**Background**

Radiotherapy departments treat tumours by sending one small, very strong radioactive source through thin tubes into applicators in the patient. They need a mobile afterloader: a cart that stores the source in a shield, drives it on a cable to planned positions, and takes it back. Staff operate it from outside the room.

**Goals**

- 18 channels, selected automatically, for transfer tubes in use: connector nose 4.95 × 19.8 mm, collar 6.2 × 2 mm, neck 4 mm. All 18 tubes weigh about 1 kg.
- Source reaches 1,500 mm beyond the port face, placed within 1 mm, at 400 mm/s or more.
- Every path is proved clear before the source enters it. A blocked path sees at most 15 N.
- If mains or controller fails, or someone presses stop, the source is home within 10 s. Staff can also bring it back by hand.
- The ports' centre starts no higher than 1,000 mm above the floor and rises by at least 350 mm. It must not sink without power.
- One person wheels the cart; grip 800 to 1,000 mm high.

**Constraints**

- Source: iridium-192, 370 GBq when new, 518 GBq at most, in a capsule 0.9 × 4.5 mm on a 0.9 mm steel cable.
- Leakage to IEC 60601-2-17; safety to IEC 60601-1, including a side push of 220 N on the raised head.
- At most 900 long, 550 wide and 1,100 mm high when lowered; at most 135 kg.
- 230 V single phase; 150 W supply.
- Indoors, wiped with disinfectant daily; jolts of 2 g at door sills.
- 150 a year. This is a premium product: cost counts, but after safety and service.

The designer's answer:

**What the brief turns into**

The cable must be pushed gently and pulled hard. The shield is the heaviest single piece, and it has to work at patient height on a narrow cart. I size the lift for a moving mass of about 55 kg (540 N), and the column for 220 N sideways at 1,280 mm.

**Keeping the source close to its ports**

1. **The shield rides in the head.** Low in the cart it would steady everything. But the path to the ports would then change by the whole lift, which spoils a 1 mm position. I accept the high mass.

2. **The shield is tungsten alloy.** It is a cylinder of 130 × 130 mm and 29 kg. At equal mass per area, 45 mm of tungsten needs about 68 mm of lead, so a lead cylinder would be about 176 mm across and weigh nearly 50 kg. The channel winds, because a straight one would let radiation out along its axis. I aim for 45 mm of metal on every line from the parked source; leakage must be measured.

3. **One rotating tube serves 18 ports.** Turning the port plate would twist the patient's tubes. Instead an S-shaped tube turns behind a fixed plate, with ports 20° apart on an 80 mm circle. That leaves 13.9 mm between centres for collar recesses of 6.6 mm. Bringing the disc and its tube, about 1.2 × 10⁻⁴ kg m², to 180° a second in 0.1 s takes 0.004 N m; the hollow-shaft motor gives 0.2 N m. A ring turned 7° by hand locks all connectors.

**Pushing a wire without forcing it**

4. **Two cables.** An inactive one runs each path first, and a junction ahead of the shield joins both routes.

5. **Grooved drum and band.** Pinch wheels can slip and lose the position. A drum holds the cable's tail in a clamp. At 115.5 mm diameter the cable's centre runs at 57.3 mm, so one degree pays out 1 mm. A flat band holds the cable in the groove so that it can be pushed. The 1,830 mm between stops, less 295 mm inside the head, leaves 1,535 mm.

6. **A one-way slip clutch on each drum.** Paying out it slips at 0.6 N m, and 0.6 / 0.0573 = 10.5 N. Winding in it locks, and the stepper's 1.2 N m × 2.5 gives up to 52 N. The encoder sits on the drum, so it sees a blockage as lost steps.

7. **A second motor brings the source home.** A return spring of equal pull would load the drum with 1.5 N m all the time. The drive would have to overcome that, and a 0.6 N m clutch could not pass it. The 24 V gear motor gives 0.6 × 2.5 / 0.0573 = 26 N. It runs from mains or batteries through relays, without the controller. Under the lid, a one-way crank on each drum is the last resort.

8. **Hard stops at both ends of the cable's travel.** A nut on an M24 × 3 thread travels 15.3 mm between two cams. On the source's drive a park switch cuts the return motor before the cam's dog meets the nut.

**Lifting the head and staying upright**

9. **A screw lift.** A gas spring would need balancing and a lock. A Tr20 × 4 screw has a lead angle of 4.0°, below the friction angle of about 5.7° at a coefficient of 0.1, so it holds without a brake. The motor's 1.6 N m, doubled by the belt, gives just over 1.7 kN at 35 % efficiency, against 540 N plus pad friction. Speed is 15 mm/s. A spare nut runs unloaded 2 mm below the working one.

10. **Two aluminium extrusions with acetal pads.** The inner column is 100 × 80 mm, the outer 124 × 104 mm. Raised, the pads are only 113 mm apart. A push of 220 N then puts 220 × 748 / 113 = 1,460 N on two upper pads, or 3.7 MPa. From the front one pad takes it, at the head's top 220 × 848 / 113 = 1,650 N or 8.3 MPa; acetal yields near 65 MPa. The upper pads screw in to take up play.

11. **A welded steel chassis.** It has a 25 mm deck, 200 mm wheels in front and braked 85 mm castors behind. With the castors swung inward and the mass centred on the column, the raised head tips at 1,177 N × 0.153 / 1.28 = 141 N. Moving the castors out to 145 mm would give only 153 N. That is little gain for a wider deck, so I keep them at 112 mm and mark the cart against pushing and leaning. A mark stops nobody from leaning, so stabilisers must fold out to the floor and, for a push on the head's top at 1.38 m, put the tipping line at least 220 × 1.38 / 1,177 = 0.26 m on every side from the centre of mass, which lies behind the column and is still to be found by weighing, with an interlock that lets the head rise only when they stand, and lets them fold only when it is down. They take floor space at the couch, and some of the 15 kg that is left.

**Power and wiring**

12. Mains stops in the cart; the head gets 24 V. Two 12 V, 7 Ah batteries float on the supply. One ten-core lead, with a slack loop for the lift, joins cart and head, and includes a battery rail for the return motor alone. The supply's 5.4 A can't carry the lift's 4.5 A, 0.6 A of charging and another motor as well. So the lift's switch must get its feed through contacts of the steppers' relays and of the return motor's run and time-out relays, so that the lift stands still while any of these motors runs; these contacts aren't in the model yet. When the room's door opens, the lift waits for the time-out, up to 40 s.

**Making 150 a year**

- Chassis: laser-cut S235, drilled, welded, powder coated.
- Frames and drive plates: laser-cut steel or aluminium, with seats bored afterwards.
- Drums, port plate and selector: turned and milled aluminium, hard anodised on drums and port plate.
- Shafts, junction and cable clamps: stainless steel.
- Covers: moulded ABS, painted; 4 mm walls on the cart, 3 mm on the head. Eleven moulds are dear at this volume, but they give sunk screw seats and close seams.
- Lid: printed in nylon powder, as its hinge arms and hooks would complicate a mould.
- Bought: shield, screw and nuts, motors, belts, bearings, clutches, sensors, wheels, supply.

**Assembly**

1. Weld the chassis; fit wheels and castors.
2. Fit bearing cartridge, screw, columns, motor, belt and pan.
3. Add rear frame, power board, base cover, supply and batteries; wire and close the cart.
4. Build both cable drives between their plates on the bench, then fit them to the head frame.
5. Bolt the head frame to the column and lower in the shield by two eye bolts.
6. Add junction, selector, port plate and ring.
7. Lay the head's wiring, load inactive cables, calibrate, and fit head covers and handle.

**Service**

- The source is changed through a port; a key reaches the cable clamp from under the lid.
- Bands are spliced in place, and the head board slides out backward.
- Batteries have no hatch. The head goes up, the collar and front cover slide up, and the rear housing lifts off. If the lift is dead, a ratchet turns the screw from below.

**Check against the brief**

- 18 channels, given connectors: met, sockets 5 × 19.8 mm, collar recesses 6.6 × 2.2 mm, neck slots 4.2 mm.
- Reach 1,500 mm: met, 1,535 mm.
- Within 1 mm: to be tested. The encoder resolves 0.09 mm, but cable slack in curved tubes adds to that, in the selector tube alone up to 1.28 mm × 2.3 rad = 2.9 mm between push and pull. Positions must be approached from one side and calibrated.
- 400 mm/s: to be tested under load; the drive is laid out for 500 mm/s.
- Path proved clear: met from the junction to the applicator, by the inactive cable. The source's own channel in the shield is not tried, as the inactive cable joins only ahead of it. No inactive cable could pass the source parked there, and the source last came home that way. Whether that is proof enough must be asked of the buyer.
- 15 N at a blockage: met for a steady push, 10.5 N; the drum's own inertia is to be tested. It acts like 0.3 kg and from 400 mm/s needs at least 5 mm of give to stay within 15 N, so the inactive cable must run slower.
- Home within 10 s: to be tested. Unloaded, 430 mm/s takes 4.3 s; with 10 N of drag, about 6.9 s. A hung controller must drop the run relay by a watchdog, which isn't shown.
- Return by hand: met, five turns at 0.6 / 0.026 = 23 N plus drag.
- Port height: met, 893 mm at the lower stop, with about 396 mm of travel between the limit switches.
- No sinking: met on the screw's angle above a coefficient of 0.07; to be tested greased and under vibration. If it creeps, the motor needs a brake.
- Grip: met, 891 mm. Wheeling by one person: to be tested.
- Source and capsule: capsule met, in a 1.8 mm channel; the shield is specified for 518 GBq, to be proved by its leakage.
- Leakage: to be tested.
- Side push of 220 N: missed, raised at most about 140 N at the shield's height and 1,177 × 0.153 / 1.38 = 130 N at the head's top, less with the centre of mass behind the column. The cart carries the warning and is wheeled with its head lowered, but needs the stabilisers.
- Other IEC 60601-1 safety: to be tested.
- Size: met without the stabilisers, just under 800 long, 464 wide, 984 mm high.
- Mass: met without the stabilisers, 120 kg.
- Supply: to be tested, each load by itself. It gives 150 W / 27.6 V = 5.4 A. The lift's 4.5 A at most, 0.6 A of charging and about 0.2 A for the electronics make 5.3 A. Lamps and relay coils come on top, so charging must pause meanwhile; the contacts that bar other motors are still missing.
- Disinfectant and 2 g jolts: to be tested.
- Cost: not costed.

**Still open**

The model that follows does not yet have the stabilisers and their interlock, the lift's relay contacts, the pause in charging or the controller's watchdog, which hold up its release.

design.py (build123d, millimetres) builds the pieces and their assembly, and ends with product, the parts list, where each made piece names the folder of its shop programs. Its other words: bodies: what moves as one, the first standing still; joins: how the copies of a body hold; joints: a tree, each at 0 in the pose drawn; stops: copies that meet at the end of a range; couples: gears, screws, belts and cables; followers: pushed along until they touch; rolls: how it runs on the floor; springs: their two ends; cables: drawn only; order: each copy with the way it comes from, and how far; show: about six seconds of the product at work; along: threaded on before the wire is fixed; bends: pressed aside as the other moves; yearly: how many are made in a year; spec: the ratings, loads, sizes and flows of such a product; drives: what moves each axis; tools: tool points with their payload; unit: two parts of one bought reducer or screw. Part 1 of 6:

FILE: design.py
"""Mobile high-dose-rate afterloader with 18 channels. x runs along the nose; the column stands on the z axis."""

import contextlib
import functools
import math

from build123d import *


PITCH = {2: 0.4, 3: 0.5, 4: 0.7, 5: 0.8, 6: 1, 8: 1.25, 12: 1.75, 24: 3}  # metric coarse threads
CLEAR = {3: 3.4, 4: 4.5, 5: 5.5, 6: 6.6, 8: 9}
LEAD_IN = 0.5
TIGHT = 0.02  # seats of pressed pins and bearings are so much under size
DOWEL, DOWEL_SLOT = (3, 10), (3.6, 3.02)  # of two dowels one enters a round hole, the other a slot that points at it
DOWEL_DEPTH = DOWEL[1] / 2 + 1
EDGE_BREAK = 0.5

# ---- Chassis, wheels and castors
WHEEL_X, WHEEL_D, WHEEL_W, WHEEL_Y, RIM_D, DISC_D = 150, 200, 40, 190, 152, 136
AXLE_D, AXLE_COLLAR, AXLE_SPACER, AXLE_THREAD = 20, 26, 6, 16
WHEEL_BEARING = (20, 42, 12)  # 6004
WHEEL_SEATS = (2, 20)  # from the wheel's inner face
DISC_SEAT, DISC_SPIGOT, DISC_BARB = 38, 124, 0.4
DISC_FINGERS, FINGER_W, FINGER_T, FINGER_GAP, PRY_NOTCH = 4, 8, 1.2, 6, (10, 2.2)
CASTOR_AT, CASTOR_D, CASTOR_W, CASTOR_TRAIL, CASTOR_STEM = (-215, 112), 85, 28, 41, 12
DECK_LOW, DECK_T = 128, 25  # thickness
DECK_TOP = DECK_LOW + DECK_T
DECK_EDGE = [(-245, 130), (-45, 178), (100, 178)]
DECK_WELL = [(-79, -56), (79, -56), (79, 56), (2, 56), (2, 119), (-62, 119), (-62, 56), (-79, 56)]  # for column and motor
DECK_WAY = (0, -92)  # the lower limit switch's cable comes up here
DECK_CLAMPS = [(-80, -140), (-80, 140)]  # screws hold it on the mill's table by these holes
LEG_Y, LEG_T, LEG_ROOT, LEG_R = 152, 20, 10, 20
SUMP_LOW, SUMP_T, SUMP_X, SUMP_HALF = 82, 15, (-100, 96), 119
SUMP_TOP = SUMP_LOW + SUMP_T
WEB_T, WEB_HALF, WEB_X = 10, 110, (-93, 80)
PAN_LOW, PAN_TOP, PAN_HALF, PAN_T, PAN_SCREW_Y = 48, 124, 122, 2, (-70, 70)  # stiff enough to be tumbled
PAN_BACK_H, PAN_KEY_WAY = 48, 11  # let down to the floor, the pan slides out forward, as its low rear flange passes under the pulleys; a key reaches the lead screw through its floor
VENT_X, VENT_W, VENT_REACH = (-21, -7, 7, 21), 6, 13

# ---- Lift
LIFT = 400
COLUMN, COLUMN_R, COLUMN_WALL, COLUMN_Z = (100, 80), 8, 4, (118, 748)  # width and wall
COLUMN_PORTS = [(x, y) for x in (-40, 40) for y in (-30, 30)]
GUIDE_GAP, GUIDE_WALL, GUIDE_TOP, LOBE_R = 6, 6, 665, 8  # the outer column
GUIDE = tuple(size + 2 * (GUIDE_GAP + GUIDE_WALL) for size in COLUMN)
GUIDE_PORTS = [(x, y) for x in (-68, 68) for y in (-22, 22)]
PAD_D, PAD_SPIGOT, PAD_PITCH, PAD_SIDE_X, PAD_Z, ADJUSTER_Z, ADJUSTER_L, ADJUSTER_KEY = 20, 12, 1.5, 22, 132, 645, 14, 8
NUT_PLATE, NUT_PLATE_T = (110, 90), 10
NUT_PLATE_LOW = COLUMN_Z[0] - NUT_PLATE_T
NUT_D, NUT_FLANGE, NUT_CIRCLE, NUT_SPACER = 32, 58, 45, 25  # the spacers make room for the safety nut under the main nut
SCREW_D, SCREW_LEAD, SCREW_JOURNAL, SCREW_Z = 20, 4, 15, (52, 600)  # Tr20 x 4
SCREW_SOCKET = (8, 8)  # a hexagon in the screw's foot: if the lift fails, a ratchet raises the head with 1 N m
THRUST_BEARING, SCREW_BEARING, THRUST_Z = (15, 28, 9), (15, 28, 7), 94  # 51102 and 6902
CARTRIDGE_D, CARTRIDGE_FLANGE, CARTRIDGE_T, CARTRIDGE_CIRCLE = 42, 72, 5, 57
LIFT_MOTOR = dict(d=52, length=150, pilot=28, shaft=12, reach=42, circle=40, screw=5)
LIFT_MOTOR_ANGLE, LIFT_BELT_TEETH = 109, 68
LIMIT_D, LIMIT_Z = 12, (NUT_PLATE_LOW + 2, COLUMN_Z[0] + LIFT - 2)  # they sense the nut plate's edge 2 mm before each stop
STOP_X, STOP_Z = 40, COLUMN_Z[0] + LIFT + 3

# ---- Toothed belts and pulleys, HTD 3M and 5M
HTD3 = dict(pitch=3, width=9, land=0.38, back=0.8, depth=1.28, groove=2, face=10.3, flange=1.2, hub=7.5)
HTD5 = dict(pitch=5, width=15, land=0.57, back=1.17, depth=2.16, groove=3.25, face=17, flange=1.5, hub=8)
MOTOR_PULLEY = dict(form=HTD3, teeth=24, bore=8, hub=16, screw=4)
DRUM_PULLEY = dict(form=HTD3, teeth=60, bore=30)  # without a hub, pressed on its slip clutch
LIFT_PINION = dict(form=HTD5, teeth=20, bore=12, hub=23, screw=4)
LIFT_PULLEY = dict(form=HTD5, teeth=40, bore=15, hub=40, screw=5)
TAKE_UP = 1.5  # a motor's holes are so much oversize, to set its belt's tension
FLAT = 0.5  # depth of the flats that set screws bear on

# ---- Rear frame and supply
FRAME_X, FRAME_T, FRAME_R, FRAME_HALF, FRAME_TOP, FRAME_TOE = -228, 6, 8, 102, 520, -82
FRAME_INSIDE, FRAME_FLOOR = FRAME_X + FRAME_T, DECK_TOP + FRAME_T
STRUT_Z, STRUT_SPACER, STANDOFF, SHORT_STANDOFF, STANDOFF_STUD = 505, 5, 80, 60, 10
BATTERY, BATTERY_X = (65, 151, 94), (-180.5, -115.5)
CLAMP_X, CLAMP_T, CLAMP_W, CLAMP_BOLT_Y, CLAMP_LIP, CLAMP_WINDOW = sum(BATTERY_X) / 2, 2, 44, 92, (60, 18), (-15, 15, 53, 68)
BUFFER, BUFFER_AT = (20, 10), [(-45, 215), (45, 215)]  # rubber, between the rear battery and the frame
SUPPLY, SUPPLY_Z, SUPPLY_SCREWS = (159, 97, 30), 440, [(u, v) for u in (-58.5, 58.5) for v in (-38.5, 38.5)]
INLET_AT, INLET_CUT, INLET_SCREWS = (-58, 330), (27.5, 47.5), (-20, 20)  # IEC 60320 C14 with switch and fuses
SOCKET_AT, SOCKET_D, SWITCH_WAY = (-62, 262), 20, (0, 256)
BONDING_AT, EARTH_AT = [(66, 318), (-45, 290)], (-76, 290)  # two pins for the equipotential lead, and the protective earth's own bolt
POWER_BOARD, POWER_BOARD_AT, HEAD_BOARD, HEAD_BOARD_X = (120, 90), (38, 318), (100, 130), -232
POWER_PLUGS = dict(supply=(-32, 36), lead=(14, 36), console=(-50, 10), handle=(-32, -36), limits=(-50, -16), battery=(10, -36), motor=(36, -36))
HEAD_PLUGS = dict(lead=(2, 58), stop=(32, 59), encoders=(45, 39), source=(-43, -30), retract=(-43, 0), check=(-43, 30), lamps=(-31, -59), lock=(-14, -58), switch=(12, -58), park=(31, -59), index=(37, 6), nose=(45, -3))
TRAY_T, TRAY_HALF, TRAY_SCREWS = 6, 64, [(-222, -45), (-222, 45)]  # the head board lies behind the drums' stops, on a tray that is screwed from below and slides out backward
BOARD_T, BOARD_INSET, BOARD_STANDOFF = 1.6, 5, 8

# ---- Handle
POST, POST_WALL, POST_R = (25, 70), 2, 4
POST_X, POST_LOW, POST_KNEE, POST_LEAN, POST_L, ARM_L = -258.5, 262, 485, 18, 469, 104
POST_BOLTS = [(y, z) for y in (-18, 18) for z in (285, 460)]
POST_BOSS_D, POST_BOSS_SINK = 16, 8.5
GRIP_AT, GRIP_TUBE, GRIP_WALL, GRIP_D, GRIP_HALF, GRIP_CAP = (-15, 83), 25, 2, 32, 190, 19  # on the arm: below it, along it
LIFT_SWITCH_AT, LIFT_SWITCH_D, LIFT_LEVER = 47, 12, 22
HOOK_AT, HOOK_WIRE, HOOK_HALF, HOOK_LEG, HOOK_RISE, HOOK_BEND, HOOK_R = 231, 6, 15, 29, 60, 70, 9

CART_WALL, HEAD_WALL = 4, 3
CART_ROUND, HEAD_ROUND, RAMP_ROUND, WELL_ROUND = CART_WALL / 2, HEAD_WALL / 2, 1.2, 0.8  # inside corners: between walls, at the foot of the side shells' ramp, and in the screws' wells
DRAFT, SHUT_OFF = 1, 5  # the lean of walls, and of the faces on which a mould's halves meet
SEAM = 0.5  # gap between two covers
SLOPE = 14  # the cart's top rises toward the nose
FRONT_TOP, REAR_TOP = 622, 593  # where the two sloping tops cross the column's axis
FRONT_R, FRONT_LOW, FRONT_HEM, FRONT_EAR, FRONT_TAB, FRONT_SCREW_Z = 132.2, 208, 216, -157, -70, 548
CART_SEAM = -127
HOUSING_BACK, HOUSING_HALF, HOUSING_RISE, RECESS_X, RECESS_TOP = -246, 129, 1.2, FRAME_X - CART_WALL, 386
WINDOW_HALF, WINDOW_TOP, BOSS_SLOT = 85, 403, (28, 470)  # open downward, so that the housing lifts off past the handle's bosses
HOUSING_SCREWS = [(y, z) for y in (-94, 94) for z in (256, 366)]
BASE_LOW, BASE_TOP, BASE_BACK, BASE_FRONT = 96, DECK_TOP + STANDOFF + CART_WALL, -276, 177
BASE_CREST = [(-165, BASE_TOP), (-120, 226), (FRONT_TAB, 202), (0, 182), (90, 166), (140, 151), (190, 123)]
BASE_SIDE = [(-255, 140), (60, 214)]  # the legs spread toward the wheels
BASE_HEM = [(-290, 175), (-130, 140), (45, BASE_LOW)]
BASE_POSTS, BASE_RIB_X = [(-180, -113), (-180, 113)], -20
ARCH_R, ARCH_Y = 106, 184
SKIRT_R, SKIRT_FOOT_R, SKIRT_LOW, SKIRT_END = 127, 166, 136, FRONT_TAB + SEAM
SKIRT_POSTS = [(45, -85), (45, 85)]
COLLAR_TOP, COLLAR_LOW = GUIDE_TOP + CART_WALL, 585
COLLAR_CROWN, COLLAR_FOOT = (-91, 84, 66), (-112, 146, 84)  # rear, front, half width
WIPER_T, WIPER_SQUEEZE = 4, 0.7
TOP_PAD, TOP_PAD_X, TOP_PAD_EDGE = (84, 206, 8), -199, 2
LEAD_D, LEAD_Y, LEAD_X = 6, 80, (-175, -189)  # the pale lead: where it leaves the cart, and where it enters the head
LEAD_WAY = 12  # it is laid in open slots, with its plugs on

HEAD_Z = 880  # the safe's centre; all the head's sizes are measured from it
NOSE_Z, NOSE_R, NOSE_START, NOSE_END = 13, 74, 60, 255
HEAD_HALF, HEAD_CORNER = 112, 14  # width
HEAD_SEAM, BACK_SEAM, HEAD_BACK = -84, -251, -288
HEAD_TOP, BACK_TOP, HEAD_LOW = 92, 81, -142
CHEEK_AT, CHEEK_R, CHEEK_RIM, CHEEK_TAIL = (8, -3), 107, 14, (-104, -155)
RIM_Y, PANEL_Y, BOSS_Y, BOSS_R, CHEEK_STEP, WARNING_D, WARNING_T = 88, 100, 104, 39, -37, 54, 0.3
CHEEK_SCREW_X = (-14, 14)  # under the warning disc
GATE_POCKET, SPRUE_HOLE = (10, 0.7), 5  # between the screws: the sprue is drilled out of it, and no burr reaches the disc
CRADLE_LOW, CRADLE_HIGH, CRADLE_X, CRADLE_HALF = -156, -54, (-156, 95), 60
CRADLE_SCREWS = [(-130, -32), (-130, 32), (63, 0)]
WING_X, WING_HALF, WING_LOW, WING_TOP = -168, 104, -144, -130
HOOD, HOOD_HALF = [(HEAD_BACK + 8, -72), (-329, 53), (HEAD_BACK + 8, 64)], 48
BACK_SCREW_Y = (-70, 70)
LAMP_Y, LAMP_Z, LAMP_D = -86, (-53, -77), 12
STOP_BUTTON_AT, STOP_BUTTON_HOLE = (-195, 60), 16.2  # on the left side
CAP_D, CAP_H, CAP_Z, CAP_SPIGOT = 58, 12, -119, 20
LID_HINGE, LID_KNUCKLE, LID_BROW, LID_FRONT, LID_HALF, LID_TOP, LID_OPEN = (-217, 84), 5, -178, -86, 72, 104, 90
LID_ARM, LID_HOOK_D, LID_HOOK_L = 26, 7, 8  # two arms hook under the middle cover and stop the open lid
LID_EAR_Y, LID_SHEET, LID_SCREW_Y, LID_REST = 62, 3, (-48, 48), (-96, -4)

# ---- Head frame and safe
HEAD_PLATE_T = 12
HEAD_PLATE_LOW = COLUMN_Z[1] - HEAD_Z
HEAD_FLOOR = HEAD_PLATE_LOW + HEAD_PLATE_T
HEAD_PLATE_BACK = BACK_SEAM + HEAD_WALL
HEAD_PLATE_EDGE = [(HEAD_PLATE_BACK, 100), (-175, 100), (-155, 78), (-64, 78), (-52, 50), (75, 50)]
SAFE_D, SAFE_L, SAFE_EDGE, SPIGOT_D, SAFE_SCREW_Y = 130, 130, 12, 70, (-44, 44)
SADDLE_T, SADDLE_X, SADDLE_HALF, SADDLE_TOP, SADDLE_FEET = 10, (-76, 65), 78, 58, (-42, -20, 20, 42)
SAFE_END, SEAT_PLAY = SADDLE_X[1] + SADDLE_T, 0.6
STUD_RELIEF = (8, 1.5)  # in the safe's front face, behind the studs of the two lower nose posts
TIE, TIE_Y, TIE_SCREW_Z = (10, 30), 71, (-8, 8)
LIFTING_X, LIFTING_DEPTH, LIFTING_FACE = (-42, 42), 14, (21, 1)  # for two eye bolts M8, DIN 580, which hoist the safe
GLAND_PLATE, GLAND_SCREW_X, GLAND_NOTCH = (40, 22, 6), (-14.5, 14.5), 14
DETECTOR_Z = -110
CABLE_D, CHANNEL_D, TUBE_D, TUBE_BORE, CAPSULE_L = 0.9, 1.8, 3.18, 2.18, 4.5  # the selector tube is of 1/8 inch
FUNNEL_D, FUNNEL_ANGLE, BACK_FUNNEL_D = 4, 60, 3  # the capsule on its way out, and a new cable's tail on its way in, meet a funnel or a wider bore at every joint

# ---- Cable drives. Sizes are the check drive's, on the lower plate; the source drive is the same, turned over about x, so that it lies under the lid
TRAVEL = 1830  # mm of cable from stop to stop: 295 inside the head, 1500 beyond the ports, and some to spare; the drum pays out 1 mm a degree
DRUM_AT, DRUM_W, DRUM_LEVEL, GROOVE_PITCH, GROOVE_W = (-150, 34), 25, -15, 1.5, 1
DRUM_D = 115.5
CABLE_R = (DRUM_D - CABLE_D) / 2
EXIT_Y = DRUM_AT[1] - CABLE_R
DRIVE_GAP, DRIVE_T, DRIVE_BACK, DRIVE_HALF = 32, 8, -283, 100  # the plates lie DRIVE_GAP above and below the safe's centre
DRIVE_OUT = DRIVE_GAP + DRIVE_T
DRIVE_SCREW_Y, DRIVE_LEGS, DRIVE_PILLARS, PILLAR_D = (-72, -61, 61, 72), [(-217, -92), (-217, 92)], [(-274, -26), (-274, 26)], 10
SHAFT_D, SHAFT_WAIST, SHAFT_TOP, END_PLAY = 10, 12, 68, 0.1  # each shaft is clamped to its lower bearing, and has its play at the upper one
KEY, SHORT_KEY, LONG_KEY, CAM_KEY = (3, 16), 8, 32, 6
DRUM_BEARING = (10, 19, 5)  # 6800
SLIP_CLUTCH = (10, 30, 26)
ANCHOR_TURN, ANCHOR_WRAP = 5, 225  # the anchor lies in this turn of the groove; so many degrees of cable stay on the drum at the far stop
STORED, LOADING_ANGLE = TRAVEL + ANCHOR_WRAP, 270 - ANCHOR_WRAP  # at the far stop each anchor's screw stands under a hole in the upper plate
ANCHOR_ANGLE = (LOADING_ANGLE - TRAVEL) % 360
ANCHOR_Z = GROOVE_PITCH * (ANCHOR_TURN + ANCHOR_ANGLE / 360)
# The anchor is a clamp that lies flush in a pocket of the rim. Its channel leaves the groove on a tangent, scoops up the cable's tail, and pinches it against the pocket's floor
ANCHOR_R, ANCHOR_L, ANCHOR_T, ANCHOR_CORNER, ANCHOR_PLAY = 42, 26, 8.1, 3.5, 0.1
ANCHOR_BEND, ANCHOR_WAY, ANCHOR_CHANNEL = 22, 1.5, [(-4, 25, 1), (25, 80, 0.75)]  # the channel's radius and width; from, to (degrees) and depth of its entry and its pinch
ANCHOR_SCREW, ANCHOR_SLOT = (49, -11), (11, 7.2, 4.2)  # a slot at either end takes the head or the nut, so that the head is on top in both drums
LOADING_D, KEY_WAY_D, SENSOR_WAY, DRUM_HOLES = 10, 7, (-100, -80), (58, 6, 22)  # the drum's lightening holes: circle, number, diameter
LOCK_R, LOCK_ANGLE, LOCK_THREAD, LOCK_PIN, LOCK_STROKE, LOCK_HOLE = 45, 180, 16, 6, 8, (6.5, 6)  # a key lock pins the source drum at park or at the far stop, and cuts off the retract motor
BAND_W, BAND_T, ROLLER_D, ROLLER_W, ROLLER_RISE = 20, 1.5, 16, 23, 4
ROLLERS = [(-206.5, -37), (-126, -33.25), (-94, -5), (-94, 88), (-204, 88)]  # the first rides on the tension arm
ARM_PIVOT, ARM_T, ARM_BORE, ARM_PLAY = (-160, -62), 11.8, 6, 7  # the arm takes up 10 mm of band either way, at 26 N of tension, and 16 N at the least
SPRING_X, SPRING_Y, SPRING_D, SPRING_WIRE, SPRING_L, SPRING_FREE, SPRING_COILS, SPRING_POCKET = -130, -93, 9, 1.3, 26, 36, 10, 3
SPRING_SEAT, SPRING_SEAT_SCREWS, SEAT_POCKET = (32, 12, 12), (-11, 11), 9
# The guide tube reaches into the nip between drum and band. It rides on an arm, whose pin runs in an empty turn of the groove and keeps it in line with the cable, which is free for 18 mm and bears 24 N there
GUIDE_X, GUIDE_Y, GUIDE_HALF, GUIDE_H, GUIDE_FOOT, GUIDE_SLOT = (-104, -76.5), -22.5, 7, 26.5, 12, 5
GUIDE_SCREWS, GUIDE_DOWELS, PARK_X = (-95, -84), [(-101, -18.5), (-89.5, -26.5)], -80.5  # the park sensor sees the bare cable between guide and safe, with an open hole behind it
GUIDE_PIVOT, GUIDE_DROP, GUIDE_ARM_W, GUIDE_EYE = -81, 5.5, 4.9, 5.6  # the tube lies so far below the pivot; the next two lines are measured from the pivot
GUIDE_TUBE, GUIDE_TUBE_X, GUIDE_LUGS, GUIDE_NOSE = (1.4, 2), (-51.5, -3.5), [(-9, -2.5), (-38, -32)], (-52, 2)  # the nose's end and thickness
GUIDE_PIN, GUIDE_PIN_AT, GUIDE_PIN_SEAT, GUIDE_PIN_TURNS = (0.8, 3), -50.5, (0.85, 1.6), 3
STEPPER = dict(side=56.4, length=56, holes=47.14, pilot=38.1, shaft=8, reach=28)  # NEMA 23
STEPPER_ANGLE, STEPPER_BELT_TEETH, RETRACT_BELT_TEETH = 164.5, 113, 108  # each motor has a belt and a drum pulley of its own
BELT_GAP = 2  # between the lower plate and the upper pulleys
RETRACT_MOTOR, RETRACT_TAKE_UP = dict(d=36, length=90, pilot=22, shaft=8, reach=35, circle=28, screw=3), 1
ENCODER_D, ENCODER_H, ENCODER_EARS, CODE_HUB, CODE_SCREW, CODE_SCREW_Z = 30, 16, (-19, 19), 17, 3, 9
CRANK_R, CRANK_T, CRANK_HUB, CRANK_TIP, CRANK_EYE = 26, 12, 18, 7, 20
KNOB_D, KNOB_H, KNOB_FOOT, KNOB_HINGE, KNOB_NECK = 16, 45, (13, 17), 12, 9  # the knob folds flat under the lid; raised, all of it stands above the cover and the other crank
CLUTCH = (10, 30, 9)  # a sprag clutch in each crank's hub: it winds the cable in, and runs free the other way
# The stops: a nut travels on a threaded sleeve under each drum, between two keyed cams. At each end a cam's dog meets the nut's arm flat, 1.6 mm deep; a turn earlier it passes 1 mm clear
# The sleeve has no key: it is turned until a gauge of PARK_GAP fits between the parked nut and its cam, and the screw in the shaft's foot clamps it there, wherever the threads begin
PARK_THREAD, PARK_GAP, PARK_WASHER, PARK_TAP = 24, 3.4, (4.3, 16, 1.5), 12
PARK_NUT_T, PARK_HUB, PARK_EYE, PARK_ARM, PARK_ARM_W, PARK_PIN = 10, 32, 29, 60, 8, (8, 75)
PARK_BUFFER = (8.4, 20)  # a rubber ring between the nut's eye and its pin takes the blow, should the drum ever reach a stop at speed
PARK_ANGLE = TRAVEL % 360 / 2  # with the arms so far outward, the same cam serves both ends of both drums
DOG_R, DOG_BACK, DOG_H = 18.5, 32, 5  # a dog's inner radius, the angle from the arm to its back, and its height
# The park switch rides on the source's nut. Only in the last turn does its roller lie beside the cam, whose lobe trips it 7 to 15 mm of cable before the dog; the retract motor brakes in 7
# A standard subminiature switch with roller lever: from its holes, the roller's crest stands free at 19.3, clear of the cam's heel and dog, trips at 14.5 +- 0.8, and is pressed to 13.3
CAM_R, CAM_LOBE, CAM_LIFT, CAM_T = 22.5, 8, 6.8, 7
SWITCH_CASE, SWITCH_FOOT, SWITCH_HOLES, SWITCH_HINGE, SWITCH_ROLLER, ROLLER_AT, SWITCH_SWING = (10.2, 19.8, 6.4), 2.9, (-4.75, 4.75), (7.6, -8.6), (4.8, 3.6), (10.9, 7.2), (-1.5, 23)
SWITCH_AT, SWITCH_SEAT = (-CAM_R - CAM_LIFT - SWITCH_ROLLER[0] / 2 - ROLLER_AT[0], -ROLLER_AT[1]), 11
SENSOR_D, SENSOR_PITCH, SENSOR_L, SENSOR_FOCUS = 5, 0.5, 24, 2

# ---- Junction and indexer; along the nose, measured from the safe's centre but for the ring
JUNCTION, JUNCTION_COVER, JUNCTION_GROOVE, BRANCH_Y, JUNCTION_MEET = (33, 36, 16), 8, 2, -4, 17  # the source's groove is straight, so that a tail pushed in from a port runs past the check's branch
HOME_AT, HOME_WAIST, HOME_THREAD, HOME_SIGHT, HOME_BEAM, RECEIVER_THREAD = 22, (2, 1.5), 5, 1.2, 1, 11  # a light beam crosses the groove's waist, where the cable covers two thirds of it at least
OUTLET_X, OUTLET_WALL, OUTLET_D, OUTLET_THROAT, OUTLET_SOCKET = 26, (6, 4), 6, 3.5, 3.25  # a bush in the junction's end wall funnels the capsule into the selector tube, which turns in it
JUNCTION_BOLTS, JUNCTION_DOWELS, JUNCTION_SCREWS, JUNCTION_SINK = [(-8, -9), (8, -9)], [(-14.5, -9), (14.5, -9)], [(x, y) for x in (6, 20) for y in (-11, 11)], (8, 3)
NOSE_POSTS = [(-45, 49), (45, 49), (-25, -41), (25, -41)]
MOTOR_PLATE_X, MOTOR_PLATE_T, MOTOR_PLATE_D = SAFE_END + STANDOFF, 10, 139
INDEX_MOTOR = dict(side=42, length=40, holes=31, thread=4.5, pilot=22, shaft=8, bore=5, reach=15)  # NEMA 17
INDEX_ENCODER, INDEX_POCKET = (30, 11), (43, 6, 5)  # the motor is sunk in its plate, to make room for its encoder: side, depth and corner radius
INDEX_MOTOR_X = MOTOR_PLATE_X + INDEX_POCKET[1]
INDEX_DOG, INDEX_STOP, INDEX_STOP_R = (4, 26), (4, 20), 27  # the selector's datum: it homes against this stop, between the last port and the first, and counts from its encoder's index
PORT_PLATE_X = MOTOR_PLATE_X + MOTOR_PLATE_T + STANDOFF
# A transfer tube's connector has a nose 4.95 x 19.8 with a groove for the detent, a collar 6.2 x 2 and a neck of 4
PORTS, PORT_R, PORT_FIRST, PORT_D, PORT_THROAT, PORT_SOCKET, PORT_COLLAR, PORT_INSERT_L, PORT_PLATE_T = 18, 40, 170, 8, 2.2, 5, (6.6, 2.2), 7, 29
DETENT, DETENT_BALL, DETENT_Z = (4, 9), (2.5, 0.8), 21  # ball plungers hold the connectors until the ring is locked
PORT_FLANGE, PORT_FLANGE_T, PORT_BOSS = 124, 6, 114
OUTER_R, PORT_POST_ANGLES, RING_SENSOR_ANGLE, RING_PIN_ANGLE = 50, (60, 180, 300), 0, 240
SIGHT_R, SIGHT_Z, SIGHT_D, SIGHT_GROOVE = 30.5, 9, 2.5, (7, 13)  # the tube sensor runs in a groove and looks outward across each socket, at the tip of a connector that is right home
TUBE_SENSOR_L, TUBE_SENSOR_EYE = 30, 3
SPINDLE_X, SPINDLE_L, SPINDLE_D, SPINDLE_BORE, SPINDLE_SCREWS = 166, 70, 22, 3.4, [(0, -7), (0, 7)]
SELECTOR_D, SELECTOR_T, SELECTOR_PILOT, JOURNAL, NEEDLE_BEARING = 86, 9, 2, (6, 16), (6, 10, 8)  # the disc clears the corners of the port plate's hexagon posts
SELECTOR_X = SPINDLE_X + SPINDLE_L - SELECTOR_PILOT
S_START, S_BEND_X, S_R, S_ANGLE, S_END = SAFE_END + OUTLET_X + OUTLET_THROAT + 0.4, 178, 28, 66, PORT_PLATE_X - 0.4
S_RUN = (PORT_R - 2 * S_R * (1 - math.cos(math.radians(S_ANGLE)))) / math.sin(math.radians(S_ANGLE))
RING_D, RING_BORE, RING_L, RING_FACE, RING_TURN, KEYHOLE, KEYHOLE_SLOT = 120, 6, 22, 4.3, 7, 6.5, 4.2


# ---------------------------------------------------------------- shapes that many pieces share

UP, DOWN = (Align.CENTER, Align.CENTER, Align.MIN), (Align.CENTER, Align.CENTER, Align.MAX)


def polar(radius, angle, centre=(0, 0)):
    return (centre[0] + radius * math.cos(math.radians(angle)), centre[1] + radius * math.sin(math.radians(angle)))


def ring_of(diameter, count, first=0, centre=(0, 0)):
    return [polar(diameter / 2, first + 360 * k / count, centre) for k in range(count)]


def square_of(side, centre=(0, 0)):
    return [(centre[0] + u * side / 2, centre[1] + v * side / 2) for u in (-1, 1) for v in (-1, 1)]


def both_sides(half):
    """An outline that is symmetric about x, from the points of its +y side."""
    return [*[(x, -y) for x, y in half], *half[::-1]]


def lean(height, angle=DRAFT):
    return height * math.tan(math.radians(angle))


def facing(at, way, x_dir=None):
    """A place whose z axis points that way."""
    return Plane(at, z_dir=way, x_dir=x_dir or ((0, 1, 0) if abs(way[0]) > 0.9 else (1, 0, 0))).location


def sketch_of(points, plane=Plane.XY, radii=0):
    """A polygon. A corner's radius stands in radii, or third in its point, where a negative one is a chamfer."""
    radii = radii if isinstance(radii, list) else [p[2] if len(p) > 2 else radii for p in points]
    points = [tuple(p[:2]) for p in points]
    turn = sum(a[0] * b[1] - a[1] * b[0] for a, b in zip(points, [*points[1:], points[0]]))
    with BuildSketch() as outline:
        Polygon(*(points if turn > 0 else points[::-1]), align=None)
        for point, radius in zip(points, radii):
            corner = outline.vertices().sort_by_distance((*point, 0))[0]
            if radius > 0:
                fillet(corner, radius)
            elif radius < 0:
                chamfer(corner, -radius)
    return plane * outline.sketch


def oblong(u0, u1, v0, v1, radius=0, plane=Plane.XY):
    return sketch_of([(u0, v0), (u1, v0), (u1, v1), (u0, v1)], plane, radius)


def pear(large, small, distance):
    """Two circles and their tangents: the large one at the origin, the small one toward -x."""
    slant = math.degrees(math.asin((large - small) / distance))
    hub, tip = polar(large, 90 + slant), polar(small, 90 + slant, (-distance, 0))
    with BuildSketch() as outline:
        with BuildLine():
            ThreePointArc(over(hub), (large, 0), hub)
            Line(hub, tip)
            ThreePointArc(tip, (-distance - small, 0), over(tip))
            Line(over(tip), over(hub))
        make_face()
    return outline.sketch


def open_slot(end, width, length, draft=DRAFT):
    """A slot that runs toward +x from the centre of its round end, and widens by its draft."""
    return Pos(end[0] + length, end[1]) * pear(width / 2 + lean(length, draft), width / 2, length)


def section_of(profile):
    """Half the section of a turned piece, from its (diameter, z) corners."""
    return sketch_of([(p[0] / 2, *p[1:]) for p in profile], Plane.XZ)


def bush_profile(bore, outside, length, edge=0):
    return [(bore, 0, -edge if bore else 0), (outside, 0, -edge), (outside, length, -edge), (bore, length, -edge if bore else 0)]


def drilled(points, way, diameter, depth):
    """Holes that enter faces which look that way."""
    with Locations(*[facing(p, way) for p in points]):
        Cylinder(diameter / 2, depth, align=DOWN, mode=Mode.SUBTRACT)


def tapped(points, way, size, depth, blind=True):
    """Tapped holes; under a blind thread the drill runs on for three pitches."""
    drilled(points, way, size, depth)
    if blind:
        drilled(points, way, size - PITCH[size], depth + 3 * PITCH[size])


def sunk(points, way, small, large, angle=90):
    """Countersinks and lead-in cones."""
    with Locations(*[facing(p, way) for p in points]):
        Cone(small / 2, large / 2, (large - small) / 2 / math.tan(math.radians(angle / 2)), align=DOWN, mode=Mode.SUBTRACT)


def dowel_slot(dowels):
    (x, y), (u, v) = dowels
    with BuildSketch(mode=Mode.PRIVATE) as slot:
        with Locations((u, v)):
            SlotOverall(*DOWEL_SLOT, rotation=math.degrees(math.atan2(v - y, u - x)))
    return slot.sketch


def at_z(points, z):
    return [(x, y, z) for x, y in points]


def at_x(points, x):
    return [(x, y, z) for y, z in points]


X, Y, Z, BACK, RIGHT, BELOW = (1, 0, 0), (0, 1, 0), (0, 0, 1), (-1, 0, 0), (0, -1, 0), (0, 0, -1)


def pitch_radius(pulley):
    return pulley["teeth"] * pulley["form"]["pitch"] / (2 * math.pi)


def centres(belt_teeth, large, small):
    """The centre distance that a belt of so many teeth gives two pulleys."""
    r1, r2 = pitch_radius(large), pitch_radius(small)
    runs = belt_teeth * large["form"]["pitch"] - math.pi * (r1 + r2)
    return round((runs + math.sqrt(runs**2 - 8 * (r1 - r2) ** 2)) / 4, 2)


LIFT_MOTOR_AT = polar(centres(LIFT_BELT_TEETH, LIFT_PULLEY, LIFT_PINION), LIFT_MOTOR_ANGLE)
STEPPER_AT = polar(centres(STEPPER_BELT_TEETH, DRUM_PULLEY, MOTOR_PULLEY), STEPPER_ANGLE, DRUM_AT)
RETRACT_AT = (DRUM_AT[0] - math.sqrt(centres(RETRACT_BELT_TEETH, DRUM_PULLEY, MOTOR_PULLEY) ** 2 - DRUM_AT[1] ** 2), 0)
over = lambda point: (point[0], -point[1])  # the source drive's place for one of the check drive's
LIFT_LOOP = [((0, 0), LIFT_PULLEY), (LIFT_MOTOR_AT, LIFT_PINION)]
CHECK_LOOP = [(DRUM_AT, DRUM_PULLEY), (STEPPER_AT, MOTOR_PULLEY)]
SOURCE_LOOP = [(over(DRUM_AT), DRUM_PULLEY), (over(STEPPER_AT), MOTOR_PULLEY)]
RETRACT_LOOP = [(over(DRUM_AT), DRUM_PULLEY), (RETRACT_AT, MOTOR_PULLEY)]


def laps(wheels):
    """A belt round wheels (centre, radius), anticlockwise; a negative radius bends it back. For each wheel: centre, radius, the heading that it arrives with, the angle of wrap, the run that follows."""
    runs = []
    for (a, ra), (b, rb) in zip(wheels, [*wheels[1:], wheels[0]]):
        span = math.dist(a, b)
        runs.append((math.atan2(b[1] - a[1], b[0] - a[0]) - math.asin((rb - ra) / span), math.sqrt(span**2 - (rb - ra) ** 2)))
    wraps = [math.copysign((math.copysign(1, r) * (runs[k][0] - runs[k - 1][0])) % math.tau, r) for k, (_, r) in enumerate(wheels)]
    return [(centre, r, runs[k - 1][0], wraps[k], runs[k][1]) for k, (centre, r) in enumerate(wheels)]


def on_lap(lap, turned, out=0, run=0):
    (x, y), radius, heading = lap[0], lap[1] + out, lap[2] + turned
    return (x + radius * math.sin(heading) + run * math.cos(heading), y - radius * math.cos(heading) + run * math.sin(heading))


def belt_line(loop, out):
    """The face inside a line that runs so far outside a belt's middle."""
    with BuildSketch() as inside:
        with BuildLine():
            for lap in loop:
                ThreePointArc(on_lap(lap, 0, out), on_lap(lap, lap[3] / 2, out), on_lap(lap, lap[3], out))
                Line(on_lap(lap, lap[3], out), on_lap(lap, lap[3], out, lap[4]))
        make_face()
    return inside.sketch


def meshing(pulleys, teeth):
    """A toothed belt's laps, its pitch, where its first tooth lies, and the angle at which each pulley meshes with it."""
    loop = laps([(centre, pitch_radius(pulley)) for centre, pulley in pulleys])
    pitch = sum(lap[1] * lap[3] + lap[4] for lap in loop) / teeth
    first, start, angles = (math.pi / 2 - loop[0][2]) * loop[0][1] % pitch, 0, []
    for _, radius, heading, wrap, run in loop:
        angles.append(math.degrees(heading - math.pi / 2 + (first - start) % pitch / radius))
        start += radius * wrap + run
    return loop, pitch, first, [0, *angles[1:]]


# ---------------------------------------------------------------- chassis

FRAME_BOLTS = [(x, side * CLAMP_BOLT_Y) for x in BATTERY_X for side in (-1, 1)]
CLAMP_SCREWS = [(CLAMP_X, side * CLAMP_BOLT_Y) for side in (-1, 1)]
CASTORS = [over(CASTOR_AT), CASTOR_AT]
CARTRIDGE_SCREWS = ring_of(CARTRIDGE_CIRCLE, 3)
LIFT_MOTOR_SCREWS = ring_of(LIFT_MOTOR["circle"], 4, 45, LIFT_MOTOR_AT)
PAN_SCREWS = [[(x, y, SUMP_T / 2) for y in PAN_SCREW_Y] for x in SUMP_X]


def make_deck(chamfered=True):
    with BuildPart() as deck:
        extrude(sketch_of(both_sides(DECK_EDGE), radii=[30, 100, 15, 15, 100, 30]), DECK_T)
        if chamfered:
            chamfer(deck.edges().filter_by(Plane.XY), EDGE_BREAK)
        extrude(sketch_of(DECK_WELL, radii=8), DECK_T, mode=Mode.SUBTRACT)
        drilled(at_z([DECK_WAY], DECK_T), Z, 26, DECK_T)
        drilled(at_z(DECK_CLAMPS, DECK_T), Z, CLEAR[6], DECK_T)
        tapped(at_z(CASTORS, DECK_T), Z, CASTOR_STEM, DECK_T, blind=False)
        tapped(at_z(FRAME_BOLTS, DECK_T), Z, 8, 16)
        tapped(at_z(BASE_POSTS + SKIRT_POSTS + CLAMP_SCREWS, DECK_T), Z, 6, 12)
    return deck.part


def make_leg():
    """Drawn about the axle."""
    top = DECK_LOW - WHEEL_D / 2
    with BuildPart() as leg:
        with BuildSketch():
            with BuildLine():
                toe, heel = polar(LEG_R, 75), polar(LEG_R, 255)
                Polyline(toe, (DECK_EDGE[-1][0] - WHEEL_X, top), (LEG_ROOT - WHEEL_X, top), (LEG_ROOT - WHEEL_X, top - 12), heel)
                ThreePointArc(heel, (LEG_R, 0), toe)
            make_face()
        extrude(amount=LEG_T)
        drilled([(0, 0, LEG_T)], Z, AXLE_D, LEG_T)
    return leg.part


def make_web():
    with BuildPart() as web:
        Box(2 * WEB_HALF, DECK_LOW - SUMP_TOP, WEB_T, align=UP)
    return web.part


def make_sump_plate():
    with BuildPart() as plate:
        extrude(oblong(*SUMP_X, -SUMP_HALF, SUMP_HALF, 8), SUMP_T)
        drilled([(0, 0, SUMP_T)], Z, CARTRIDGE_D + 0.5, SUMP_T)
        drilled([(*LIFT_MOTOR_AT, SUMP_T)], Z, LIFT_MOTOR["pilot"] + TAKE_UP, SUMP_T)
        drilled(at_z(LIFT_MOTOR_SCREWS, SUMP_T), Z, LIFT_MOTOR["screw"] + TAKE_UP, SUMP_T)
        drilled(at_z(GUIDE_PORTS, SUMP_T), Z, CLEAR[6], SUMP_T)
        tapped(at_z(CARTRIDGE_SCREWS, SUMP_T), Z, 5, SUMP_T, blind=False)
        for points, way in zip(PAN_SCREWS, (BACK, X)):
            tapped(points, way, 4, 10)
    return plate.part


PAN_X = (SUMP_X[0] - PAN_T, SUMP_X[1] + PAN_T)
PAN_RELIEF = 5  # the flanges end so far short of the corners


def channel(u0, u1, height, thickness, plane):
    """The section of a sheet with both edges bent up, at a radius of one thickness."""
    t = thickness
    return sketch_of([(u0, height), (u0, 0, 2 * t), (u1, 0, 2 * t), (u1, height), (u1 - t, height), (u1 - t, t, t), (u0 + t, t, t), (u0 + t, height)], plane)


def make_pan():
    height = PAN_TOP - PAN_LOW
    with BuildPart() as pan:
        extrude(channel(*PAN_X, height, PAN_T, Plane.XZ), PAN_HALF - PAN_RELIEF, both=True)
        extrude(channel(-PAN_HALF, PAN_HALF, height, PAN_T, Plane.YZ.offset(PAN_X[0] + PAN_RELIEF)), PAN_X[1] - PAN_X[0] - 2 * PAN_RELIEF)
        extrude(oblong(PAN_X[0], PAN_X[0] + PAN_T, -PAN_HALF, PAN_HALF, plane=Plane.XY.offset(PAN_BACK_H)), height, mode=Mode.SUBTRACT)
        drilled([(0, 0, PAN_T)], Z, PAN_KEY_WAY, PAN_T)
        with Locations(*[(x, side * PAN_HALF, 0) for x in VENT_X for side in (-1, 1)]):
            Box(VENT_W, 2 * VENT_REACH, 2 * VENT_REACH, mode=Mode.SUBTRACT)
        for x, way in zip(PAN_X, (BACK, X)):
            drilled([(x, y, SUMP_LOW + SUMP_T / 2 - PAN_LOW) for y in PAN_SCREW_Y], way, CLEAR[5], PAN_T)
    return pan.part


AXLE_STEP = WHEEL_Y + WHEEL_SEATS[0] - LEG_Y - LEG_T
AXLE_END = AXLE_STEP + 2 * WHEEL_BEARING[2] + AXLE_SPACER - 0.5
AXLE = [(0, 0.5 - LEG_T), (AXLE_D - 0.02, 0.5 - LEG_T, -1), (AXLE_D - 0.02, 0), (AXLE_COLLAR, 0, -0.3), (AXLE_COLLAR, AXLE_STEP, -0.3), (AXLE_D, AXLE_STEP), (AXLE_D, AXLE_END, -1), (0, AXLE_END)]
SPACER = bush_profile(AXLE_D + 0.5, AXLE_COLLAR, AXLE_SPACER, 0.3)
FINGER_OUT, FINGER_L, BARB_Z = DISC_SPIGOT - 0.1, 8, -5  # the barbs have a long lead-in and a back of 45 degrees
FINGER_IN, BARB_D = FINGER_OUT - 2 * FINGER_T, DISC_SPIGOT + 2 * DISC_BARB
DISC = [(0, 1), (FINGER_IN, 1), (FINGER_IN, -FINGER_L), (DISC_SPIGOT - 0.6, -FINGER_L), (BARB_D, BARB_Z - 1), (BARB_D, BARB_Z - (BARB_D - FINGER_OUT) / 2), (FINGER_OUT, BARB_Z), (FINGER_OUT, 0), (DISC_D, 0), (DISC_D, 4, 3), (0, 4)]
FINGER_R, PRY_AT = (FINGER_IN + FINGER_OUT) / 4, (DISC_D / 2 + 1, 0)
FINGER_HALF = math.degrees((FINGER_W + FINGER_GAP) / 2 / FINGER_R)
FINGER_GAPS = [(360 * k / DISC_FINGERS + FINGER_HALF, 360 * (k + 1) / DISC_FINGERS - FINGER_HALF) for k in range(DISC_FINGERS)]


def make_stub_axle():
    with BuildPart() as axle:
        revolve(section_of(AXLE), Axis.Z)
        tapped([(0, 0, AXLE_END)], Z, 8, AXLE_THREAD)
        tapped([(0, 0, 0.5 - LEG_T)], BELOW, 8, AXLE_THREAD)
    return axle.part


def make_axle_spacer():
    with BuildPart() as spacer:
        revolve(section_of(SPACER), Axis.Z)
    return spacer.part


def make_wheel_disc():
    with BuildPart() as disc:
        revolve(section_of(DISC), Axis.Z)
        with BuildSketch():
            for start, stop in FINGER_GAPS:
                SlotArc(Edge.make_circle(FINGER_R, start_angle=start, end_angle=stop), FINGER_GAP)
        extrude(amount=-FINGER_L, mode=Mode.SUBTRACT)
        drilled([(*PRY_AT, 0)], BELOW, *PRY_NOTCH)
    return disc.part


# ---------------------------------------------------------------- lift


def round_column(size, z):
    """The six places of a set of pads on a column's faces, with the way that each looks."""
    return [((side * size[0] / 2, 0, z), (side, 0, 0)) for side in (-1, 1)] + [((x, side * size[1] / 2, z), (0, side, 0)) for side in (-1, 1) for x in (-PAD_SIDE_X, PAD_SIDE_X)]


STOPS = [((x, side * GUIDE[1] / 2, STOP_Z), (0, side, 0)) for side in (-1, 1) for x in (-STOP_X, STOP_X)]
PAD_LOCKS = [(x - u * GUIDE_WALL / 2, y - v * GUIDE_WALL / 2) for (x, y, _), (u, v, _) in round_column(GUIDE, ADJUSTER_Z)]  # set screws from above, on the pads' threads


def guide_section():
    with BuildSketch() as section:
        RectangleRounded(*GUIDE, COLUMN_R + GUIDE_WALL)
        with Locations(*[(math.copysign(GUIDE[0] / 2, x), y) for x, y in GUIDE_PORTS]):
            SlotCenterToCenter(2 * (GUIDE_PORTS[-1][0] - GUIDE[0] / 2), 2 * LOBE_R)
        RectangleRounded(GUIDE[0] - 2 * GUIDE_WALL, GUIDE[1] - 2 * GUIDE_WALL, COLUMN_R, mode=Mode.SUBTRACT)
        with Locations(*GUIDE_PORTS):
            Circle((6 - PITCH[6]) / 2, mode=Mode.SUBTRACT)
    return section.sketch


def make_outer_column():
    length, lower = GUIDE_TOP - SUMP_TOP, lambda p: (p[0], p[1], p[2] - SUMP_TOP)
    with BuildPart() as column:
        extrude(guide_section(), length)
        tapped(at_z(GUIDE_PORTS, 0), BELOW, 6, 22, blind=False)
        tapped(at_z(GUIDE_PORTS, length), Z, 6, 16, blind=False)
        for point, way in round_column(GUIDE, ADJUSTER_Z):
            drilled([lower(point)], way, PAD_D, GUIDE_WALL)  # M20 x 1.5
        for point, way in STOPS:
            tapped([lower(point)], way, 6, GUIDE_WALL, blind=False)
        tapped(at_z(PAD_LOCKS, length), Z, 3, GUIDE_TOP - ADJUSTER_Z, blind=False)
        drilled([lower((0, -GUIDE[1] / 2, z)) for z in LIMIT_Z], RIGHT, LIMIT_D, GUIDE_WALL)  # M12 x 1
        tapped([lower((GUIDE[0] / 2, 0, FRONT_SCREW_Z))], X, 6, GUIDE_WALL, blind=False)
        tapped([lower((-GUIDE[0] / 2, 0, STRUT_Z))], BACK, 6, GUIDE_WALL, blind=False)
    return column.part


def column_section():
    u, v = COLUMN[0] / 2 - COLUMN_WALL, COLUMN[1] / 2 - COLUMN_WALL
    a, b = COLUMN_PORTS[-1][0] - 8, COLUMN_PORTS[-1][1] - 8
    half = [(-u, b, 2), (-a, b, 8), (-a, v, 2), (a, v, 2), (a, b, 8), (u, b, 2)]
    with BuildSketch() as section:
        RectangleRounded(*COLUMN, COLUMN_R)
        add(sketch_of([*[(x, -y, r) for x, y, r in half], *half[::-1]]), mode=Mode.SUBTRACT)
        with Locations(*COLUMN_PORTS):
            Circle(6.8 / 2, mode=Mode.SUBTRACT)
    return section.sketch


def make_inner_column():
    length = COLUMN_Z[1] - COLUMN_Z[0]
    with BuildPart() as column:
        extrude(column_section(), length)
        tapped(at_z(COLUMN_PORTS, 0), BELOW, 8, 22, blind=False)
        tapped(at_z(COLUMN_PORTS, length), Z, 8, 22, blind=False)
        for point, way in round_column(COLUMN, PAD_Z - COLUMN_Z[0]):
            drilled([point], way, PAD_SPIGOT, COLUMN_WALL)
    return column.part

def make_nut_plate():
    with BuildPart() as plate:
        extrude(oblong(-NUT_PLATE[0] / 2, NUT_PLATE[0] / 2, -NUT_PLATE[1] / 2, NUT_PLATE[1] / 2, COLUMN_R), NUT_PLATE_T)
        drilled([(0, 0, NUT_PLATE_T)], Z, NUT_D + 1, NUT_PLATE_T)  # the nut centres on the screw before its flange is tightened
        drilled(at_z(COLUMN_PORTS, NUT_PLATE_T), Z, CLEAR[8], NUT_PLATE_T)
        tapped(at_z(ring_of(NUT_CIRCLE, 4), NUT_PLATE_T), Z, 6, NUT_PLATE_T, blind=False)
    return plate.part


# The slide pads are faced to suit each batch of extrusions.
SLIDE_PAD = [(0, 0.5 - COLUMN_WALL), (PAD_SPIGOT + 0.08, 0.5 - COLUMN_WALL, -LEAD_IN), (PAD_SPIGOT + 0.08, 0), (PAD_D, 0), (PAD_D, GUIDE_GAP - 0.1, -1), (0, GUIDE_GAP - 0.1)]
ADJUSTER = [(ADJUSTER_KEY, 0), (PAD_D, 0, -1), (PAD_D, ADJUSTER_L, -1), (ADJUSTER_KEY, ADJUSTER_L)]
# The cartridge's rim is the lift's lower stop.
CARTRIDGE = [(THRUST_BEARING[1] - 5, SCREW_BEARING[2]), (SCREW_BEARING[1] - TIGHT, SCREW_BEARING[2]), (SCREW_BEARING[1] - TIGHT, 0, -LEAD_IN), (CARTRIDGE_D, 0, -1), (CARTRIDGE_D, SUMP_T), (CARTRIDGE_FLANGE, SUMP_T, -LEAD_IN),
             (CARTRIDGE_FLANGE, SUMP_T + CARTRIDGE_T, -LEAD_IN), (CARTRIDGE_D - 2, SUMP_T + CARTRIDGE_T), (CARTRIDGE_D - 2, NUT_PLATE_LOW - SUMP_LOW, -LEAD_IN), (THRUST_BEARING[1] + 0.2, NUT_PLATE_LOW - SUMP_LOW, -LEAD_IN),
             (THRUST_BEARING[1] + 0.2, THRUST_Z - SUMP_LOW), (THRUST_BEARING[1] - 5, THRUST_Z - SUMP_LOW)]


def make_slide_pad():
    with BuildPart() as pad:
        revolve(section_of(SLIDE_PAD), Axis.Z)
    return pad.part


def make_adjusting_pad():
    with BuildPart() as pad:
        revolve(section_of(ADJUSTER), Axis.Z)
        with BuildSketch():
            RegularPolygon(ADJUSTER_KEY / 2 + 0.05, 6, major_radius=False)
        extrude(amount=ADJUSTER_L, mode=Mode.SUBTRACT)
    return pad.part


def make_bearing_cartridge():
    with BuildPart() as cartridge:
        revolve(section_of(CARTRIDGE), Axis.Z)
        drilled(at_z(CARTRIDGE_SCREWS, SUMP_T + CARTRIDGE_T), Z, CLEAR[5], CARTRIDGE_T)
    return cartridge.part


def make_wiper():
    with BuildPart() as wiper:
        with BuildSketch():
            RectangleRounded(COLUMN[0] + 2 * GUIDE_GAP - 1, COLUMN[1] + 2 * GUIDE_GAP - 1, COLUMN_R)
            RectangleRounded(*[side - 2 * WIPER_SQUEEZE for side in COLUMN], COLUMN_R - WIPER_SQUEEZE, mode=Mode.SUBTRACT)
        extrude(amount=WIPER_T)
    return wiper.part


# ---------------------------------------------------------------- rear frame, boards and handle


def board_holes(size, centre=(0, 0)):
    return [(centre[0] + u * (size[0] / 2 - BOARD_INSET), centre[1] + v * (size[1] / 2 - BOARD_INSET)) for u in (-1, 1) for v in (-1, 1)]


SUPPLY_HOLES = [(y, SUPPLY_Z + z) for y, z in SUPPLY_SCREWS]
INLET_HOLES = [(INLET_AT[0] + y, INLET_AT[1]) for y in INLET_SCREWS]


def make_rear_frame():
    with BuildPart() as frame:
        extrude(sketch_of([(FRAME_X, FRAME_TOP), (FRAME_X, DECK_TOP, FRAME_R + FRAME_T), (FRAME_TOE, DECK_TOP), (FRAME_TOE, FRAME_FLOOR), (FRAME_INSIDE, FRAME_FLOOR, FRAME_R), (FRAME_INSIDE, FRAME_TOP)], Plane.XZ), FRAME_HALF, both=True)
        with BuildSketch(Plane.YZ.offset(FRAME_X)):
            with Locations(INLET_AT):
                RectangleRounded(*INLET_CUT, 2)
        extrude(amount=FRAME_T, mode=Mode.SUBTRACT)
        drilled(at_z(FRAME_BOLTS, FRAME_FLOOR), Z, CLEAR[8], FRAME_T)
        drilled(at_z(CLAMP_SCREWS, FRAME_FLOOR), Z, CLEAR[6], FRAME_T)
        wall = lambda points, size: drilled(at_x(points, FRAME_X), BACK, size, FRAME_T)
        wall([SOCKET_AT], SOCKET_D)  # M20 x 1.5
        wall([(0, STRUT_Z)], CLEAR[6])
        wall([SWITCH_WAY], 10)  # the lift switch's cable
        wall(SUPPLY_HOLES, CLEAR[3])
        for points, size in (([*POST_BOLTS, *BONDING_AT, EARTH_AT], 6), (HOUSING_SCREWS, 4), (INLET_HOLES + board_holes(POWER_BOARD, POWER_BOARD_AT), 3)):
            tapped(at_x(points, FRAME_X), BACK, size, FRAME_T, blind=False)
    return frame.part


BATTERY_PAD, BATTERY_PLAY = (40, 12, 3), 2  # foam strips above and round the batteries, squeezed by a third
CLAMP_SIDE, CLAMP_END, CLAMP_H = BATTERY[1] / 2 + BATTERY_PLAY, BATTERY[0] + BATTERY_PLAY, BATTERY[2] + BATTERY_PLAY


def make_battery_clamp():
    t, top = CLAMP_T, CLAMP_H
    outside, inside = [(FRAME_HALF, 0), (FRAME_HALF, t), (CLAMP_SIDE + t, t, t), (CLAMP_SIDE + t, top + t, 2 * t)], [(CLAMP_SIDE, top, t), (CLAMP_SIDE, 0, 2 * t)]
    flip = lambda points: [(-p[0], *p[1:]) for p in points[::-1]]
    with BuildPart() as clamp:
        extrude(sketch_of([*outside, *flip(outside), *flip(inside), *inside], Plane.YZ), CLAMP_W / 2, both=True)
        hem = top + t - CLAMP_LIP[1]
        extrude(sketch_of([(0, top), (0, top + t), (CLAMP_END + t, top + t, 2 * t), (CLAMP_END + t, hem), (CLAMP_END, hem), (CLAMP_END, top, t)], Plane.XZ), CLAMP_LIP[0] / 2, both=True)
        extrude(oblong(*CLAMP_WINDOW, 3, Plane.XY.offset(top)), t, mode=Mode.SUBTRACT)  # for the link between the batteries
        drilled([(x - CLAMP_X, y, t) for x, y in CLAMP_SCREWS], Z, CLEAR[6], t)
    return clamp.part


def make_battery_pad():
    with BuildPart() as pad:
        extrude(oblong(-BATTERY_PAD[0] / 2, BATTERY_PAD[0] / 2, -BATTERY_PAD[1] / 2, BATTERY_PAD[1] / 2, 2), BATTERY_PAD[2])
    return pad.part


def bare_board(size):
    with BuildPart() as board:
        extrude(oblong(-size[0] / 2, size[0] / 2, -size[1] / 2, size[1] / 2), BOARD_T)
        drilled(at_z(board_holes(size), BOARD_T), Z, 3.2, BOARD_T)
    return board.part


def make_power_board():
    return bare_board(POWER_BOARD)


def make_head_board():
    return bare_board(HEAD_BOARD)


def make_board_tray():
    with BuildPart() as tray:
        extrude(oblong(-HEAD_BOARD[0] / 2, HEAD_BOARD[0] / 2, -TRAY_HALF, TRAY_HALF, 3), TRAY_T)
        tapped(at_z(board_holes(HEAD_BOARD), TRAY_T), Z, 3, TRAY_T, blind=False)
        tapped([(x - HEAD_BOARD_X, y, TRAY_T) for x, y in TRAY_SCREWS], Z, 4, TRAY_T, blind=False)
    return tray.part


def handle_tube(length, start, end):
    """A length of the handle's tube along z, with a mitre at each end."""
    with BuildPart() as tube:
        with BuildSketch(Plane.XY.offset(-POST[0])):
            RectangleRounded(*POST, POST_R)
            RectangleRounded(POST[0] - 2 * POST_WALL, POST[1] - 2 * POST_WALL, POST_R - POST_WALL, mode=Mode.SUBTRACT)
        extrude(amount=length + 2 * POST[0])
        split(bisect_by=Plane(Location((0, 0, 0), (0, -start, 0))), keep=Keep.TOP)
        split(bisect_by=Plane(Location((0, 0, length), (0, -end, 0))), keep=Keep.BOTTOM)
    return tube.part


def make_post_foot():
    with BuildPart() as foot:
        add(handle_tube(POST_KNEE - POST_LOW, 0, POST_LEAN / 2))
        drilled([(-POST[0] / 2, y, z - POST_LOW) for y, z in POST_BOLTS], BACK, POST_BOSS_D, POST[0])
    return foot.part


def make_post():
    with BuildPart() as post:
        add(handle_tube(POST_L, -POST_LEAN / 2, 45))
        drilled([(-POST[0] / 2, side * HOOK_HALF, HOOK_AT) for side in (-1, 1)], BACK, HOOK_WIRE + 0.1, POST_WALL)
    return post.part


def make_handle_arm():
    with BuildPart() as arm:
        add(handle_tube(ARM_L, -45, 0))
        drilled([(GRIP_AT[0], POST[1] / 2, GRIP_AT[1])], Y, GRIP_TUBE, POST[1])  # the grip tube's saddle
        drilled([(POST[0] / 2, 0, LIFT_SWITCH_AT)], X, LIFT_SWITCH_D, POST_WALL)  # M12 x 0.75
    return arm.part


def make_grip_tube():
    with BuildPart() as tube:
        Cylinder(GRIP_TUBE / 2, 2 * GRIP_HALF)
        Cylinder(GRIP_TUBE / 2 - GRIP_WALL, 2 * GRIP_HALF, mode=Mode.SUBTRACT)
    return tube.part


POST_BOSS_L = FRAME_X - POST_X + POST[0] / 2
POST_BOSS = [(CLEAR[6], 0), (POST_BOSS_D - 0.1, 0, -LEAD_IN), (POST_BOSS_D - 0.1, POST_BOSS_L, -LEAD_IN), (11, POST_BOSS_L), (11, POST_BOSS_L - POST_BOSS_SINK), (CLEAR[6], POST_BOSS_L - POST_BOSS_SINK)]
GRIP_PLUG = GRIP_TUBE - 2 * GRIP_WALL - 0.3
GRIP_END = [(0, -15), (GRIP_PLUG, -15, -1), (GRIP_PLUG, 0), (GRIP_D + 2, 0, -LEAD_IN), (GRIP_D + 2, GRIP_CAP, 12), (0, GRIP_CAP)]
GRIP_L = GRIP_HALF - POST[1] / 2 - 5


def make_post_boss():
    with BuildPart() as boss:
        revolve(section_of(POST_BOSS), Axis.Z)
    return boss.part


def make_grip_cap():
    with BuildPart() as cap:
        revolve(section_of(GRIP_END), Axis.Z)
    return cap.part


def make_cable_hook():
    """A wire loop. Its legs start at z = 0 and run along z; the loop leans toward +x."""
    rise = Vector(math.sin(math.radians(HOOK_BEND)), 0, math.cos(math.radians(HOOK_BEND)))
    knee = Vector(HOOK_R * (1 - rise.Z), 0, HOOK_LEG + HOOK_R * rise.X)
    side = Vector(0, HOOK_HALF, 0)
    with BuildPart() as hook:
        with BuildLine():
            for y in (-side, side):
                Line(y, y + (0, 0, HOOK_LEG))
                TangentArc(y + (0, 0, HOOK_LEG), y + knee, tangent=(0, 0, 1))
                Line(y + knee, y + knee + rise * HOOK_RISE)
            TangentArc(knee + rise * HOOK_RISE - side, knee + rise * HOOK_RISE + side, tangent=rise)
        with BuildSketch(Plane(-side)):
            Circle(HOOK_WIRE / 2)
        sweep()
    return hook.part


# ---------------------------------------------------------------- head frame

TIE_SCREWS = [(side * TIE_Y, z) for side in (-1, 1) for z in TIE_SCREW_Z]
SADDLE_SCREWS = [(x + SADDLE_T / 2, y) for x in SADDLE_X for y in SADDLE_FEET]
DRIVE_SCREWS = [(y, side * (DRIVE_GAP + DRIVE_T / 2)) for side in (-1, 1) for y in DRIVE_SCREW_Y]
LEAD_PORT = (LEAD_X[1], LEAD_Y)
GLAND_SCREWS = [(LEAD_PORT[0] + x, LEAD_Y) for x in GLAND_SCREW_X]
